**Background**

Workshops that run routers, waterjet tables and small machine tools wear out the nut of a ball screw long before the screw and its housing. They need a flanged ball screw nut as a spare, sold without a screw and fitted by their own people. It is a mid-priced product: dearer than a plain nut, but cheap enough to replace rather than repair.

**Goals**

- Travel of 25 mm a turn, at up to 50 m/min in either direction.
- 1,000 km of travel at a thrust of 2 kN.
- No lasting damage from a static thrust of 18 kN.
- At most 0.05 mm of axial play when new. Preload isn't needed.
- Chips and coolant spray stay out, and grease stays in. Whatever does this can be renewed with the balls still in place.
- The nut arrives filled with balls and goes onto the screw with hand tools, without losing one.

**Constraints**

- Screw: right hand, one start, lead 25 mm, outside diameter 24.4 mm, root 21.8 mm. Its gothic-arch groove takes 3.175 mm balls on a 25 mm circle, with contact at 45 degrees. The journal before the thread is 20 mm.
- Housing, to DIN 69051-5, size 25, form B: bore 40 H7; flange 62 mm, 48 mm across flats; six M6 bolts on a 51 mm circle, at 0 and 45 degrees each way on both sides.
- Grease comes through an M6 x 1 nipple in the flange's rim, 22.5 degrees from a middle bolt.
- Overall length up to 72 mm, without anything that is removed at fitting.
- Mass up to 0.5 kg as delivered.
- Surroundings up to 70 °C, with coolant mist and fine chips.
- 6,000 a year.

# The design

**What the screw and the housing leave open**

The screw fixes the ball, the lead and the ball circle. The housing fixes the barrel and flange. I can choose how many turns carry load, how the balls get back, what keeps dirt out, and how the nut travels without a screw.

At 50 m/min the screw turns at 2,000 rpm. The balls touch the screw at a radius of 11.4 mm and the nut at 13.6 mm, so they orbit at 11.4/25 = 0.455 of that speed. One turn of track is 82.4 mm long, so a ball runs at 0.455 x 33.3 x 82.4 mm = 1.25 m/s. The return path must take that speed without a sharp corner.

I size the body for a static thrust of 21 kN, above the 18 kN asked for.

**How many turns**

With a lead of 25 mm, each extra turn costs 25 mm of length. About 0.8 of a turn leaves some 16 balls under full load. About 1.8 turns leave 42, for which I estimate a static rating of 22 kN to ISO 3408-5. In proportion, 16 balls give 8 kN, far short of 18. Adding a turn for 2.8 makes the nut 89 mm long, against a limit of 72, and takes it to about 0.6 kg.

So there is one circuit of 1.76 loaded turns. It occupies 44 mm of axis. About 10 mm at each end holds the deflector and wiper, which gives 64 mm.

At 21 kN each ball carries 21,000 / (42 x sin 45° x cos 17.7°) = 742 N.

**Getting the balls back inside a 40 mm barrel**

An outside return tube is the familiar answer. With a 3.4 mm bore and a 0.5 mm wall, its centre must pass 16.3 mm from the axis to clear the raceway. Its two legs rise 12.5 mm to either side of the axis, so its bends, at a radius of 5 mm, reach about 21 mm from the axis. The housing bore ends at 20 mm.

I send the balls back through the wall instead. The raceway's bottom lies at a radius of 14.1 mm and the barrel's surface at 20 mm. An axial bore of 3.4 mm at 17 mm leaves 1.2 mm of steel inside and 1.3 mm outside. The loaded track crosses this bore only once, at mid-length.

A deflector at each end lifts the ball off along its tangent, then bends it into the bore on a radius of 5 mm, or 1.6 balls. The bend ends exactly at the pocket's floor, where the bore begins. The two ends are alike, turned about the return bore, so one deflector serves both and the nut runs equally in both directions.

The whole path is 212 mm long. It holds 65 balls with nearly two balls' length to spare, so they don't jam nose to tail.

**A scoop in the screw's groove**

The deflector's tongue is 2.9 mm thick before it is hollowed, and clears the screw's root by 0.15 mm. Its channel is 3.35 mm wide for a 3.175 mm ball. The pocket's flat wall closes the channel's open side, so a mould slide can draw it.

I mould the deflector in acetal, which slides well on steel. At 12,000 a year the tool is worth having, because milling this curved scoop would take long on every piece. Two pegs, 0.08 mm oversize, press into the pocket's floor and line the channel up with the return bore. An M2 x 6 screw and washer hold the low ear.

**A hard raceway in a body with thin webs**

The body is 16MnCr5. A through-hardening bearing steel would make the webs round the return bore hard all through. A case of about 0.6 mm, with the return bore plugged during carburising, leaves a tough core in the 1.2 mm web.

The blank is turned from bar in two chuckings. The raceway is turned soft, right through the body, with arcs of 0.515 ball diameters, or 1.635 mm. Toward each pickup it deepens by 0.1 mm, so that balls take up load gently; this run-in is cut but not drawn. Pockets and holes are milled and drilled before hardening.

After hardening I lap the raceway. Thread grinding would correct more distortion, but needs an internal thread grinder. The barrel and flange seat are ground last, with a relief of 0.3 mm at the barrel's root for the wheel.

The flange carries thrust from the barrel to bolts 5.5 mm further out. If only half the circumference works, because of the flats, bending at 21 kN is 6 x 21,000 x 5.5 / (63 x 11.9²), about 80 MPa. Six M6 bolts at 10 N m clamp with roughly 8 kN each, together well above the thrust.

**Chips out, grease in**

A stiff ring with a gap would cause no drag, but would let fine chips through. I choose a moulded TPU wiper with a lip 0.8 mm thick that presses 0.1 mm on the screw's land. A helical tooth does the same in the groove.

The tooth must stay in phase with the helix, so two shoulder screws hold each wiper. The shoulders seat on steel and the heads nip the plastic by only 0.1 mm. The deflectors have their own screws, so a wiper comes off with the balls still shut in.

Grease passes from the M6 port through a 2.5 mm drilling onto the land of the bore.

**Travelling without a screw**

A solid plug could keep the balls in, but the 20 mm journal would keep it from reaching the thread. A tube can slip over the journal and butt against the thread. Its bore is 20.3 mm and its outside 21.5 mm, just under the screw's root. It is black PP, cut from extruded stock.

A bought cable tie runs through the tube and round the nut. The tube can slide 5.8 mm one way and 2.4 mm the other, and both its ends still stand out of the nut.

**Assembly**

1. Press in the first deflector with its balls, and screw it down.
2. Fill the return bore from the other end.
3. Fit the second deflector with its balls.
4. Lay 45 balls into the greased raceway behind a tapered mandrel, and push the mandrel out with the tube.
5. Slide on the wipers and fit their shoulder screws.
6. Stick on the label and close the tie.

The balls, screws, washers, tie and label are bought. All screws get thread locker.

**Check against the brief**

- Travel a turn: met, 25 mm.
- 50 m/min: to be tested. The tongue's tip is only about 0.3 mm thick, and the wiper rubs at 2.7 m/s.
- 1,000 km at 2 kN: to be tested. An estimated dynamic rating of 8.5 kN gives (8.5/2)³ million turns x 25 mm, about 1,900 km.
- 18 kN static: to be tested, against the estimate of 22 kN. One circuit loads the nut slightly lopsidedly, and the stress in the web over the return bore, under a ball's 742 N, has to be worked out first.
- Play of 0.05 mm: to be tested on a master screw. Balls 0.01 mm under size give about 0.03 mm. The ball grade sets the play, which can't be adjusted later.
- Dirt and grease: to be tested. The wipers hold no pressure, so grease must go in gently.
- Renewing the wipers with the balls in place: met on the shipping tube, two screws each. On the screw, the tooth would have to turn as the wiper comes out, and the lug that closes the pocket's corner stops it. So the nut is first wound back onto the tube.
- Delivery and fitting without losing a ball: met in layout, since the tube covers the balls at both ends of its play; the hand-over to the screw is to be tested.
- Screw fit: met in size, with 3.175 mm balls on a 25 mm circle and a 25.4 mm bore over the 24.4 mm screw. Lead accuracy after lapping is to be tested.
- Housing and grease port: met; the barrel is 39.98 mm, within g6, the flange is 62 mm and 48 mm across flats, with six 6.6 mm holes on 51 mm at the angles asked for, and the M6 x 1 port sits 22.5 degrees from a middle bolt. It takes the nipple, which isn't supplied: one must be added, unless the buyer, still to be asked, reuses the old one.
- Length: met, 64 mm of the 72 mm allowed.
- Mass: met, about 0.45 kg with tube and tie, against 0.5 kg.
- 70 °C and coolant: to be tested on acetal and TPU.
- Mid-range price: not costed; the cost of a nut at 6,000 a year, lapping included, has yet to be worked out.

The steel is thin over the return bore, 1.0 mm at the grinding relief, and beside each pocket, 1.05 mm to the barrel and 0.45 mm at the end chamfer. That comes from a return path inside the standard barrel, and it stays open until the stress in these walls is known. Carburised from both sides, the wall beside each pocket would also harden right through, so the barrel must be masked there. At the end chamfer one case alone is thicker than the wall, so the end face and the pocket's mouth must be masked there too. The nut also drives backwards under load, so the axis needs a motor or brake to hold it.

design.py (build123d, millimetres) builds the pieces and their assembly, and ends with product, the parts list, where each made piece names the folder of its shop programs. Its other words: bodies: what moves as one, the first standing still; joins: how the copies of a body hold; joints: a tree, each at 0 in the pose drawn; flexible: thin and springy; stops: copies that meet at the end of a range; followers: pushed along until they touch; order: each copy with the way it comes from, and how far; show: about six seconds of the product at work; tube: a soft hose that may be pinched shut; pushed: stays until it is moved on; part_of: the larger machine; in_place: wound, tied or threaded where it sits; yearly: how many are made in a year; spec: the ratings, loads, sizes and flows of such a product.

FILE: design.py
import math

from build123d import *


# Body: Z is the screw's axis, z = 0 is mid-length, and the flats face Y
LENGTH, COLLAR_L = 64, 7
BARREL_D = 39.98  # DIN 69051-5 ball nut 25: 40 g6, for an H7 bore
FLANGE_D, FLANGE_T, FLATS = 62, 12, 48  # DIN 69051-5 form B
BOLT_CIRCLE, BOLT_D, BOLT_SINK_D = 51, 6.6, 7.6  # DIN 69051-5, for six M6 bolts
BOLT_ANGLES = (-45, 0, 45, 135, 180, 225)
CHAMFER = 0.6
RELIEF_W, RELIEF_DEPTH, RELIEF_RAMP, RELIEF_R = 1.8, 0.3, 0.5, 0.6  # run-out for the grinding wheel, in the barrel
UNDERCUT_D, UNDERCUT_DEPTH = 43, 0.1  # and in the flange's seat
PORT_AT, PORT_D, PORT_SINK_D = 157.5, 6, 6.6  # M6 x 1 for a DIN 71412 grease nipple
PORT_CORE_D, PORT_THREAD, PORT_DEPTH, GREASE_D = 5, 7, 9, 2.5
PIN_D, PIN_FROM_FLANGE, PIN_DEPTH = 2.5, 17.5, 4  # blind, for the loading fixture's pin
BORE_D, RECESS_D, RECESS_DEPTH = 25.4, 36.6, 3.3
END_Z = LENGTH / 2
BACK_Z = COLLAR_L - END_Z
SEAT_Z = BACK_Z + FLANGE_T
RECESS_Z = END_Z - RECESS_DEPTH
PORT_Z, PIN_Z = BACK_Z + FLANGE_T / 2, SEAT_Z + PIN_FROM_FLANGE

LEAD, PITCH_R, LAND_R, BALL_D, BALLS = 25, 12.5, 12.2, 3.175, 65  # the grade of the balls sets the play
ARCH_R, CONTACT_ANGLE = 0.515 * BALL_D, 45  # gothic arch; lapped after hardening in place of thread grinding
RUN_IN, RUN_IN_ANGLES = 0.1, (8, 20)  # toward each pickup the raceway deepens, so that a ball takes its load gently; cut but not drawn
RETURN_D, RETURN_R, RETURN_AT = 3.4, 17, -45  # return bore, in the middle of the wall
MOUTH_D, MOUTH_DEPTH, MOUTH_X = 3.7, 1.1, 12.3  # its mouths are chamfered, but for the side where the pocket's wall runs on flush
CHANNEL_D, CHANNEL_FLARE, BEND_R = 3.35, 2, 5  # the deflector's channel
FUNNEL_D, FUNNEL_L, FUNNEL_ANGLE = 3.6, 1, 12  # and its lead-in
ARCH_SHIFT = (ARCH_R - BALL_D / 2) * math.sin(math.radians(CONTACT_ANGLE))
SLOPE = math.atan(LEAD / (2 * math.pi * PITCH_R))
SPAN = math.degrees(math.acos(PITCH_R / RETURN_R))  # from where a ball leaves the helix to the return bore
PICKUP_Z = LEAD * (1 - SPAN / 360)
OUTLET_Y = RETURN_R * math.sin(math.radians(SPAN))  # the return bore, from the pickup
BEND_Y = OUTLET_Y - BEND_R  # centre of the bend
FLOOR_Z = PICKUP_Z + BEND_Y * math.tan(SLOPE) - BEND_R / math.cos(SLOPE)  # the bend ends at the pocket's floor

# Pocket and deflector: X points to the pickup, and the balls leave along Y
POCKET_CORNER, POCKET_PLAY, EAR_CORNER = 2.5, 0.05, (5.4, 14.8)
DEFLECTOR_R, DEFLECTOR_H, EAR_H, EAR_FROM, EDGE_X, DRAFT = 12.4, 8, 2.5, 52, 12.9, 0.5
TONGUE_D, TONGUE_TO, NOSE_AT, NOSE_L = 2.9, 38, 3.6, 2.5  # it fills the screw's groove but for 0.15
PEGS, PEG_D, PEG_GRIP = ((13, 7), (8.9, 13)), 2, 0.08  # pressed into the pocket's floor, they line the channel up with the return bore
PEG_L, PEG_CHAMFER, PEG_DEPTH, EAR_FILLET = 2, 0.3, 2.5, 1
DEFLECTOR_HOLE = (5.7, 14.4)
WALL_X = PITCH_R + RETURN_D / 2 + 0.02  # the pocket's flat wall, which the return bore's drill just clears

# Wiper, with z = 0 at its back, and the M2 screws
WIPER_T, RIM_GRIP = 3.2, 0.05
GROOVE_R, GROOVE_W, GROOVE_DEPTH, GROOVE_CORNER = 15.5, 2.4, 0.5, 0.4
HOLLOW_DEPTH, HOLLOW_ARC = 1.3, 130
NOTCH_W, NOTCH_R, NOTCH_CORNER, NOTCH_FLOOR = 9, 13.55, 1.5, 1.6
LIP_T, LIP_GRIP, TOOTH_ARC = 0.8, 0.1, 80  # the soft lip presses on the screw's land and in its groove
SCREW_R, SCREW_D, SCREW_CORE_D, SCREW_HOLE_D, HEAD_H = 15.9, 2, 1.6, 2.4, 1.6
WIPER_SCREW_L, WIPER_HEAD_D, SHOULDER_D, SHOULDER_L = 5, 4.5, 3, 1.5  # the shoulder seats on the body, and the head nips the wiper by 0.1
DEFLECTOR_SCREW_L, HEAD_D = 6, 4  # ISO 7045
WASHER_D, WASHER_BORE, WASHER_T = 5, 2.2, 0.3  # ISO 7089
WIPER_TAP, DEFLECTOR_TAP, TAP_RUNOUT = 4.4, 4, 0.8
LIP_Z = WIPER_T - LIP_T / 2
TOOTH_AT = (RECESS_Z + LIP_Z) / LEAD * 360 - 90  # in phase with the raceway

# Tube, tie and label: the tube stands in for the screw and keeps the balls in
TUBE_D, TUBE_WALL, TUBE_L, TUBE_OUT = 21.5, 0.6, 80, 5  # 0.3 under the screw's root; it slips over the 20 journal of a screw end for BK20 or BF20
TIE_W, TIE_T, TIE_X, TIE_HEAD, TIE_TIP = 3, 1, 3, (5, 4, 4.2), 9
TIE_ROOT_Y, TIE_SLACK = 7.4, 0.5
LOOP_RISE, LOOP_TOP, LOOP_SPREAD = 26, 31, 29  # poles of the loop over the nut
TAIL_Y, TUCK_R, CURL_Z, CURL_R, CURL_ANGLE = -7, 10, -36, 20, 58
TUBE_TRAVEL = [-2.4, 5.8]  # until the tie meets the nut
LABEL_D, LABEL_T, LABEL_X = 10, 0.1, 10.5

ENDS = [Rot(Z=RETURN_AT), Rot(Z=RETURN_AT) * Rot(X=180)]  # the two ends are alike, turned about the return bore
POCKETS = [end * Pos(Z=FLOOR_Z) * Rot(Z=-SPAN) for end in ENDS]
RECESSES = [end * Pos(Z=RECESS_Z) * Rot(Z=90) for end in ENDS]
WIPER_HOLES = [Rot(Z=angle) * Pos(SCREW_R) for angle in (0, 180)]
UP, DOWN = (Align.CENTER, Align.CENTER, Align.MIN), (Align.CENTER, Align.CENTER, Align.MAX)


def helix(start, degrees, z):
    """The ball centres' path from the angle start, where it is z high."""
    return Pos(Z=z) * Rot(Z=start) * Edge.make_helix(LEAD, LEAD * degrees / 360, PITCH_R)


def across(path):
    """The plane square to a path at its start, with X pointing away from the axis."""
    return Plane(path @ 0, x_dir=(path % 0).cross(Vector(0, 0, 1)), z_dir=path % 0)


def channel_path():
    """The ball centres' path in a deflector: off the helix along its tangent, then round into the return bore."""
    with BuildLine(Plane.YZ.offset(PITCH_R)) as path:
        run = Line((0, PICKUP_Z - FLOOR_Z), (BEND_Y - BEND_R * math.sin(SLOPE), BEND_R * math.cos(SLOPE)))
        RadiusArc(run @ 1, (BEND_Y + BEND_R, 0), BEND_R)
    return path.wire()


def pocket_outline(play=0):
    """The corner round the return bore reaches a little into the wall of the wiper's recess."""
    with BuildSketch() as outline:
        Polygon((WALL_X - POCKET_CORNER, 0), (WALL_X - POCKET_CORNER, OUTLET_Y), EAR_CORNER, (EAR_CORNER[0], 0), align=None)
        offset(amount=POCKET_CORNER - play)
    return outline.sketch


def raceway_turn():
    path = helix(RETURN_AT + 180, 360, -LEAD / 2)
    with BuildPart() as groove:
        with BuildSketch(across(path)):
            with Locations((-ARCH_SHIFT, ARCH_SHIFT)):
                Circle(ARCH_R)
            with Locations((-ARCH_SHIFT, -ARCH_SHIFT)):
                Circle(ARCH_R, mode=Mode.INTERSECT)
        sweep(path=path, is_frenet=True)
    return groove.part


def make_body():
    r, turn, pocket = BARREL_D / 2, raceway_turn(), pocket_outline()
    with BuildPart() as body:
        with BuildSketch(Plane.XY.offset(BACK_Z)):  # flange
            Circle(FLANGE_D / 2)
            Rectangle(2 * FLANGE_D, FLATS, mode=Mode.INTERSECT)
        extrude(amount=FLANGE_T)
        chamfer(body.edges().filter_by(Axis.Z, reverse=True), CHAMFER)
        Hole(UNDERCUT_D / 2)
        with BuildSketch(Plane.XZ) as section:  # collar, relief and barrel
            root = (r - RELIEF_DEPTH, SEAT_Z - UNDERCUT_DEPTH)
            Polygon((0, -END_Z), (r, -END_Z), (r, BACK_Z), (UNDERCUT_D / 2, BACK_Z), (UNDERCUT_D / 2, SEAT_Z), (UNDERCUT_D / 2 - UNDERCUT_DEPTH, root[1]), root,
                    (root[0], SEAT_Z + RELIEF_W - RELIEF_RAMP), (r, SEAT_Z + RELIEF_W), (r, END_Z), (0, END_Z), align=None)
            chamfer([v for v in section.vertices() if v.X > 0 and abs(v.Y) == END_Z], CHAMFER)
            fillet(section.vertices().sort_by_distance(root)[0], RELIEF_R)
        revolve(axis=Axis.Z)
        Hole(BORE_D / 2)
        with Locations(*[Pos(Z=k * LEAD) for k in (-1, 0, 1)]):
            add(turn, mode=Mode.SUBTRACT)
        with BuildSketch(*map(Plane, RECESSES)):
            Circle(RECESS_D / 2)
        extrude(amount=RECESS_DEPTH, mode=Mode.SUBTRACT)
        with BuildSketch(*map(Plane, POCKETS)):
            add(pocket)
        extrude(amount=END_Z - FLOOR_Z, mode=Mode.SUBTRACT)
        with Locations(*POCKETS):
            with Locations((PITCH_R, OUTLET_Y)):  # return bore
                Cylinder(RETURN_D / 2, FLOOR_Z, align=DOWN, mode=Mode.SUBTRACT)
            with Locations((MOUTH_X, OUTLET_Y)):
                Cone(0, MOUTH_D / 2, MOUTH_DEPTH, align=DOWN, mode=Mode.SUBTRACT)
            with Locations(*PEGS):
                Cylinder(PEG_D / 2, PEG_DEPTH, align=DOWN, mode=Mode.SUBTRACT)
        for faces, holes, depth in ((RECESSES, WIPER_HOLES, WIPER_TAP), (POCKETS, [Pos(DEFLECTOR_HOLE)], DEFLECTOR_TAP)):
            with Locations(*[face * hole for face in faces for hole in holes]):  # M2 threads
                Cylinder(SCREW_D / 2, depth, align=DOWN, mode=Mode.SUBTRACT)
                Cylinder(SCREW_CORE_D / 2, depth + TAP_RUNOUT, align=DOWN, mode=Mode.SUBTRACT)
        with Locations(*[Rot(Z=angle) * Pos(BOLT_CIRCLE / 2, 0, SEAT_Z) for angle in BOLT_ANGLES]):
            with Locations(Pos(), Pos(Z=-FLANGE_T) * Rot(X=180)):
                CounterSinkHole(BOLT_D / 2, BOLT_SINK_D / 2, FLANGE_T, 90)
        with Locations(Rot(Z=PORT_AT) * Pos(FLANGE_D / 2, 0, PORT_Z) * Rot(Y=90)):  # grease port
            CounterSinkHole(PORT_D / 2, PORT_SINK_D / 2, PORT_THREAD, 90)
            Hole(PORT_CORE_D / 2, PORT_DEPTH)
            Hole(GREASE_D / 2, FLANGE_D / 2)
        with Locations(Rot(Z=PORT_AT) * Pos(r, 0, PIN_Z) * Rot(Y=90)):  # pin hole in the barrel
            Hole(PIN_D / 2, PIN_DEPTH)
    return body.part


def channel_section(d):
    flare = PITCH_R * math.tan(math.radians(CHANNEL_FLARE))
    with BuildSketch() as section:
        Circle(d / 2)
        Polygon((0, -d / 2), (PITCH_R, -d / 2 - flare), (PITCH_R, d / 2 + flare), (0, d / 2), align=None)
    return section.sketch


def channel():
    """The deflector's ball channel, open toward the pocket's flat wall, which closes it."""
    bend, bore, funnel = channel_path(), channel_section(CHANNEL_D), channel_section(FUNNEL_D)
    path = Wire([Edge.make_line(bend @ 0 - (bend % 0) * BEND_R, bend @ 0), *bend.edges()])
    with BuildPart() as room:
        with BuildSketch(Plane(path @ 0, x_dir=(1, 0, 0), z_dir=path % 0)):
            add(bore)
        sweep(path=path)
        with BuildSketch(), Locations((PITCH_R, OUTLET_Y)):  # lead-in for the balls that come out of the return bore
            add(funnel)
        extrude(amount=FUNNEL_L, taper=FUNNEL_ANGLE)
        with Locations((EDGE_X, OUTLET_Y)):  # the outer wall ends in a land
            Box(PITCH_R, CHANNEL_D, 2 * FUNNEL_L, align=Align.MIN)
    return room.part


def make_tongue():
    """It runs in the screw's groove, and the channel hollows it to a scoop with a rounded nose."""
    groove, run = helix(0, TONGUE_TO, PICKUP_Z - FLOOR_Z), channel_path()
    with BuildPart() as tongue:
        with BuildSketch(across(groove)):
            Circle(TONGUE_D / 2)
        sweep(path=groove, is_frenet=True)
        with BuildSketch(Plane(run @ 0, x_dir=run % 0, z_dir=(-1, 0, 0))), Locations((NOSE_AT + NOSE_L, 0)):
            Rectangle(2 * PITCH_R, 2 * TONGUE_D, align=(Align.MAX, Align.CENTER))
            Ellipse(NOSE_L, CHANNEL_D / 2, mode=Mode.SUBTRACT)
        extrude(amount=BALL_D, both=True, mode=Mode.SUBTRACT)
    return tongue.part


def make_deflector():
    room, tongue, outline = channel(), make_tongue(), pocket_outline(POCKET_PLAY)
    with BuildPart() as deflector:
        with BuildSketch():
            add(outline)
        extrude(amount=DEFLECTOR_H, taper=DRAFT)
        Hole(DEFLECTOR_R)
        with BuildSketch(Plane.XY.offset(DEFLECTOR_H)), Locations(Rot(Z=EAR_FROM)):  # low ear for the screw
            Rectangle(RECESS_D, RECESS_D, align=Align.MIN)
        extrude(amount=EAR_H - DEFLECTOR_H, taper=DRAFT, mode=Mode.SUBTRACT)
        fillet(deflector.edges().filter_by_position(Axis.Z, EAR_H - 0.1, EAR_H + 0.1).sort_by(Axis.X)[-1], EAR_FILLET)
        add(tongue)
        add(room, mode=Mode.SUBTRACT)
        with Locations(DEFLECTOR_HOLE):
            Hole(SCREW_HOLE_D / 2)
        with Locations(*PEGS):
            Cylinder((PEG_D + PEG_GRIP) / 2, PEG_L, align=DOWN)
        chamfer(deflector.edges().group_by(Axis.Z)[0], PEG_CHAMFER)
    return deflector.part


def make_tooth():
    """The wiper's tooth is a piece of the screw's groove."""
    groove = helix(TOOTH_AT - TOOTH_ARC / 2, TOOTH_ARC, LIP_Z - LEAD * TOOTH_ARC / 720)
    with BuildPart() as tooth:
        with BuildSketch(across(groove)):
            Circle(BALL_D / 2 + LIP_GRIP)
        sweep(path=groove, is_frenet=True)
        with Locations((0, 0, LIP_Z)):
            Cylinder(PITCH_R, LIP_T, mode=Mode.INTERSECT)
    return tooth.part


def make_wiper():
    tooth, pocket = make_tooth(), pocket_outline(-RIM_GRIP)
    with BuildPart() as wiper:
        with BuildSketch():
            Circle(RECESS_D / 2 + RIM_GRIP)
            add(pocket, rotation=-90 - SPAN)  # a lug fills the pocket's corner
        extrude(amount=WIPER_T, taper=DRAFT)
        with BuildSketch():
            Circle(BORE_D / 2)
        extrude(amount=WIPER_T - LIP_T, taper=DRAFT, mode=Mode.SUBTRACT)
        Hole(LAND_R - LIP_GRIP)
        add(tooth)
        with BuildSketch(Plane.XZ), Locations((GROOVE_R, WIPER_T)):  # ring groove in the face
            RectangleRounded(GROOVE_W, 2 * GROOVE_DEPTH, GROOVE_CORNER)
        revolve(axis=Axis.Z, mode=Mode.SUBTRACT)
        for middle in (90, 270):  # hollows in the back keep the wall even
            with BuildSketch(Plane.XZ.rotated((0, 0, middle - HOLLOW_ARC / 2))), Locations((GROOVE_R, 0)):
                RectangleRounded(GROOVE_W, 2 * HOLLOW_DEPTH, 2 * GROOVE_CORNER)
            revolve(axis=Axis.Z, revolution_arc=HOLLOW_ARC, mode=Mode.SUBTRACT)
        with BuildSketch(Plane.XY.offset(NOTCH_FLOOR)):  # notches for the screw heads
            with PolarLocations(NOTCH_R, 2):
                RectangleRounded(NOTCH_W, NOTCH_W, NOTCH_CORNER, align=(Align.MIN, Align.CENTER))
        extrude(amount=WIPER_T, mode=Mode.SUBTRACT)
        with Locations(*WIPER_HOLES):
            Hole(SHOULDER_D / 2)
    return wiper.part


def make_tube():
    with BuildPart() as tube:
        with BuildSketch():
            Circle(TUBE_D / 2)
            Circle(TUBE_D / 2 - TUBE_WALL, mode=Mode.SUBTRACT)
        extrude(amount=-TUBE_L)
    return tube.part


def make_ball():
    with BuildPart() as ball:
        Sphere(BALL_D / 2)
    return ball.part


def make_screw(length, head_d, shoulder=0):
    with BuildPart() as screw:
        Cylinder(head_d / 2, HEAD_H, align=UP)
        fillet(screw.edges().sort_by(Axis.Z)[-1], HEAD_H / 2)
        Cylinder(SCREW_D / 2, length, align=DOWN)
        if shoulder:
            Cylinder(SHOULDER_D / 2, shoulder, align=DOWN)
        with Locations(Pos(Z=HEAD_H), Pos(Z=HEAD_H) * Rot(Z=90)):  # cross recess, as two slots
            Box(SCREW_D, SCREW_D / 4, SCREW_D, mode=Mode.SUBTRACT)
    return screw.part


def make_washer():
    with BuildPart() as washer:
        Cylinder(WASHER_D / 2, WASHER_T, align=UP)
        Hole(WASHER_BORE / 2)
    return washer.part


def make_tie():
    """The strap runs from its head through the tube, back over the nut and through the head; the tail lies in the tube."""
    near, far = END_Z + TUBE_OUT + TIE_T / 2, END_Z + TUBE_OUT - TUBE_L - TIE_SLACK - TIE_T / 2
    head_y = TIE_ROOT_Y + TIE_T - TIE_HEAD[1] / 2
    with BuildPart() as tie:
        with Locations((0, head_y, near)):
            Box(*TIE_HEAD)
        fillet(tie.edges(), TIE_T / 3)
        with BuildLine(Plane.YZ) as path:
            root = Line((TIE_ROOT_Y, near - 2 * TIE_T), (TIE_ROOT_Y, far + 2 * TIE_T))
            bend = JernArc(root @ 1, root % 1, 2 * TIE_T, 90)
            loop = Bezier(bend @ 1, (LOOP_RISE, far), (LOOP_TOP, -LOOP_SPREAD), (LOOP_TOP, LOOP_SPREAD), (LOOP_RISE, near), (TUBE_D / 2, near))
            lock = Line(loop @ 1, (TAIL_Y + TUCK_R, near))
            tuck = JernArc(lock @ 1, lock % 1, TUCK_R, 90)
            tail = Line(tuck @ 1, (TAIL_Y, CURL_Z))
            JernArc(tail @ 1, tail % 1, CURL_R, CURL_ANGLE)
        for strap in path.edges():
            with BuildSketch(Plane(strap @ 0, x_dir=(1, 0, 0), z_dir=strap % 0)):
                Rectangle(TIE_W, TIE_T)
            sweep(path=strap, is_frenet=True)
        with BuildSketch(tip := Plane(strap @ 1, x_dir=(1, 0, 0), z_dir=strap % 1)):
            Rectangle(TIE_W, TIE_T)
        with BuildSketch(tip.offset(TIE_TIP)):
            Rectangle(TIE_W / 2, TIE_T / 2)
        loft()
    return tie.part


def make_label():
    with BuildPart() as label:
        with BuildSketch():
            Circle(LABEL_D / 2)
        extrude(amount=LABEL_T)
    return label.part


# The closed circuit: raceway, deflector, return bore, deflector. The balls are spaced evenly; really their slack of 1.9 balls wanders
NEAR, FAR = [pocket * channel_path() for pocket in POCKETS]
CIRCUIT = Wire([helix(RETURN_AT + SPAN, 720 - 2 * SPAN, -PICKUP_Z), *NEAR.edges(), Edge.make_line(NEAR @ 1, FAR @ 1), *FAR.edges()])
SPOTS = {n: CIRCUIT @ ((n - 0.75) / BALLS) for n in range(1, BALLS + 1)}
LEGS = {"raceway": range(1, 46), "pickup": [46], "near bend": [47, 48, 49], "return": range(50, 61), "far bend": [61, 62, 63], "feed": [64, 65]}
STEP = CIRCUIT.length / BALLS  # the circuit repeats after each ball
ORBIT, SWING = math.degrees(STEP * math.cos(SLOPE) / PITCH_R), math.degrees(STEP / BEND_R)

# The static thrust passes through the balls between the run-ins, each of which presses on the raceway's flank
THRUST, LOADED = 21000, 42
BALL_LOAD = THRUST / (LOADED * math.sin(math.radians(CONTACT_ANGLE)) * math.cos(SLOPE))
FLANK = Vector(SPOTS[23].X, SPOTS[23].Y).rotate(Axis((0, 0, 0), SPOTS[24] - SPOTS[22]), -CONTACT_ANGLE).normalized()  # at the middle ball

TILT = math.atan((FLATS - BARREL_D) / 2 / (END_Z - SEAT_Z))
AXIS = Vector(math.cos(TILT), 0, -math.sin(TILT))
POSE = Plane((0, 0, BARREL_D / 2 * math.cos(TILT) + (END_Z - CHAMFER) * math.sin(TILT)), x_dir=(0, 1, 0), z_dir=AXIS).location

if __name__ == "__main__":
    deflector, wiper, ball, washer = make_deflector(), make_wiper(), make_ball(), make_washer()
    deflector_screw, wiper_screw = make_screw(DEFLECTOR_SCREW_L, HEAD_D), make_screw(WIPER_SCREW_L, WIPER_HEAD_D, SHOULDER_L)
    assembly = Compound(children=[
        POSE * make_body(),  # Body-1
        *[POSE * pocket * deflector for pocket in POCKETS],  # Deflector
        *[POSE * pocket * Pos(*DEFLECTOR_HOLE, EAR_H) * washer for pocket in POCKETS],  # Washer
        *[POSE * pocket * Pos(*DEFLECTOR_HOLE, EAR_H + WASHER_T) * deflector_screw for pocket in POCKETS],  # Deflector screw
        *[POSE * Pos(spot) * ball for spot in SPOTS.values()],  # Ball
        *[POSE * recess * wiper for recess in RECESSES],  # Wiper
        *[POSE * recess * hole * Pos(Z=SHOULDER_L) * wiper_screw for recess in RECESSES for hole in WIPER_HOLES],  # Wiper screw
        POSE * Pos(Z=END_Z + TUBE_OUT) * make_tube(),  # Shipping tube-1
        POSE * Pos(TIE_X) * make_tie(),  # Cable tie-1
        POSE * Pos(LABEL_X, FLATS / 2, PORT_Z) * Rot(X=-90) * make_label(),  # Label-1
    ])


def at(point, frame=Pos()):
    return (POSE * frame * Pos(point)).position


def way(direction, frame=Pos()):
    return at(direction, frame) - at((0, 0, 0), frame)


def balls(*legs):
    return [f"Ball-{n}" for leg in legs for n in LEGS[leg]]


def joint(name, kind, point, axis, travel, **more):
    return {"name": name, "type": kind, "on": "nut", "moves": name, "at": point, "axis": axis, "range": travel, **more}


def fit_deflector(k, out, names):
    laid = [{"put": [name], "from": way((1, 0, 0), POCKETS[k - 1]), "travel": 6} for name in names]
    return [{"group": f"deflector {k}", "steps": [{"put": [f"Deflector-{k}"]}, *laid]},
            {"put": [f"@deflector {k}"], "from": out, "travel": 20},
            {"put": [f"Washer-{k}"], "from": out, "travel": 20},
            {"put": [f"Deflector screw-{k}"], "from": out, "travel": 20}]


product = {
    "name": "Flanged ball screw nut 25 x 25",
    "yearly": 6000,
    "part_of": "ball screw feed axis",
    "pieces": {
        "Body": {"folder": "body", "material": "case-hardening steel 16MnCr5", "finish": "steel"},
        "Deflector": {"folder": "deflector", "material": "acetal (POM)", "finish": "black plastic"},
        "Wiper": {"folder": "wiper", "material": "TPU", "finish": "black plastic"},
        "Shipping tube": {"folder": "tube", "material": "PP", "finish": "black plastic"},
        "Ball": {"bought": f"BALL {BALL_D}"},
        "Deflector screw": {"bought": f"ISO7045 M2x{DEFLECTOR_SCREW_L}"},
        "Washer": {"bought": "ISO7089 M2"},
        "Wiper screw": {"bought": f"shoulder screw {SHOULDER_D} x {SHOULDER_L}, M2, pan head with cross recess", "material": "steel", "finish": "blackened steel", "grams": 0.3,
                        "threads": [{"male": True, "d": SCREW_D, "pitch": 0.4, "from": [0, 0, -SHOULDER_L], "to": [0, 0, -WIPER_SCREW_L]}]},
        "Cable tie": {"bought": "cable tie 3 x 300, nylon, 130 N", "material": "pa66", "finish": "#e8e6d2 plastic", "grams": 1.1, "flexible": True},
        "Label": {"bought": "round self-adhesive label 10 mm", "material": "PET", "finish": "white plastic", "grams": 0.01},
    },
    "bodies": {"nut": ["Body-1"], "tube": ["Shipping tube-1", "Cable tie-1"], **{leg: balls(leg) for leg in LEGS}},
    "joins": [
        *[[f"{kind} screw-{n}", "Body-1", "glue"] for kind, count in (("Deflector", 2), ("Wiper", 4)) for n in range(1, count + 1)],  # screwed in with medium thread locker
        *[[f"Deflector-{k}", "Body-1", "press"] for k in (1, 2)],  # by its pegs
        ["Label-1", "Body-1", "glue"],
        ["Cable tie-1", "Shipping tube-1", "tie"],  # a loose loop through the tube and round the nut
    ],
    "joints": [
        joint("raceway", "screw", POSE.position, AXIS, [0, ORBIT], pitch=LEAD),
        joint("pickup", "slide", at(SPOTS[46]), way(NEAR % 0), [0, STEP]),
        joint("near bend", "hinge", at((PITCH_R, BEND_Y), POCKETS[0]), way((-1, 0, 0), POCKETS[0]), [0, SWING]),
        joint("return", "slide", at((RETURN_R, 0), ENDS[0]), -AXIS, [0, STEP]),
        joint("far bend", "hinge", at((PITCH_R, BEND_Y), POCKETS[1]), way((1, 0, 0), POCKETS[1]), [0, SWING]),
        joint("feed", "slide", at(SPOTS[65]), -way(FAR % 0), [0, STEP]),
        joint("tube", "slide", POSE.position, AXIS, TUBE_TRAVEL),  # it also turns a little, and the screw pushes it out once the tie is cut
    ],
    # The raceway's balls roll on by one place, and push the others round the return path
    "followers": [{"joint": leg, "between": [f"Ball-{n[0]}", f"Ball-{n[0] - 1}"], "pushed": True} for leg, n in LEGS.items() if leg != "raceway"],
    "stops": [{"joint": "tube", "at": end, "between": ["Cable tie-1", "Body-1"]} for end in TUBE_TRAVEL],
    "order": [
        {"put": ["Body-1"]},
        *fit_deflector(1, AXIS, balls("pickup", "near bend")),
        *[{"put": [name], "from": -AXIS, "travel": LENGTH} for name in balls("return")],
        *fit_deflector(2, -AXIS, balls("far bend", "feed")),
        *[{"put": [f"Ball-{n}"], "path": [way((-SPOTS[n].X / 2, -SPOTS[n].Y / 2, 0)), AXIS * LENGTH]} for n in LEGS["raceway"]],
        {"put": ["Shipping tube-1"], "from": AXIS, "travel": TUBE_L},
        {"put": ["Wiper-1"], "from": AXIS, "travel": 12},
        {"put": ["Wiper screw-1", "Wiper screw-2"], "from": AXIS, "travel": 15},
        {"put": ["Wiper-2"], "from": -AXIS, "travel": 20},
        {"put": ["Wiper screw-3", "Wiper screw-4"], "from": -AXIS, "travel": 25},
        {"put": ["Label-1"], "from": way((0, 1, 0)), "travel": 10},
        {"put": ["Cable tie-1"], "in_place": "tied"},
    ],
    "show": [{"move": {"raceway": ORBIT, "tube": 5.5}, "seconds": 3, "steady": True}, {"move": {"tube": -2}, "seconds": 2}, {"move": {"tube": 0}, "seconds": 1}],
    "spec": {
        "size": [None, FLANGE_D, None],
        "grams": 450,
        # The whole thrust on body and flange, and one ball's share on the raceway; ISO 3408-5 rates the circuit at 22 kN static and 8.5 kN dynamic
        "loads": [{"on": "Body-1", "newtons": THRUST, "way": AXIS}, {"on": "Ball-23", "newtons": BALL_LOAD, "way": way(FLANK)}],
        "flows": [{"of": "grease", "bar": 2, "in": at((FLANGE_D / 2 - 1, 0, PORT_Z), Rot(Z=PORT_AT)), "out": at((BORE_D / 2, 0, PORT_Z), Rot(Z=PORT_AT)), "bore": 2}],
        "mates": [["Body-1", "ball nut 25", at((0, 0, SEAT_Z)), AXIS], ["Body-1", "M6"]],
    },
}
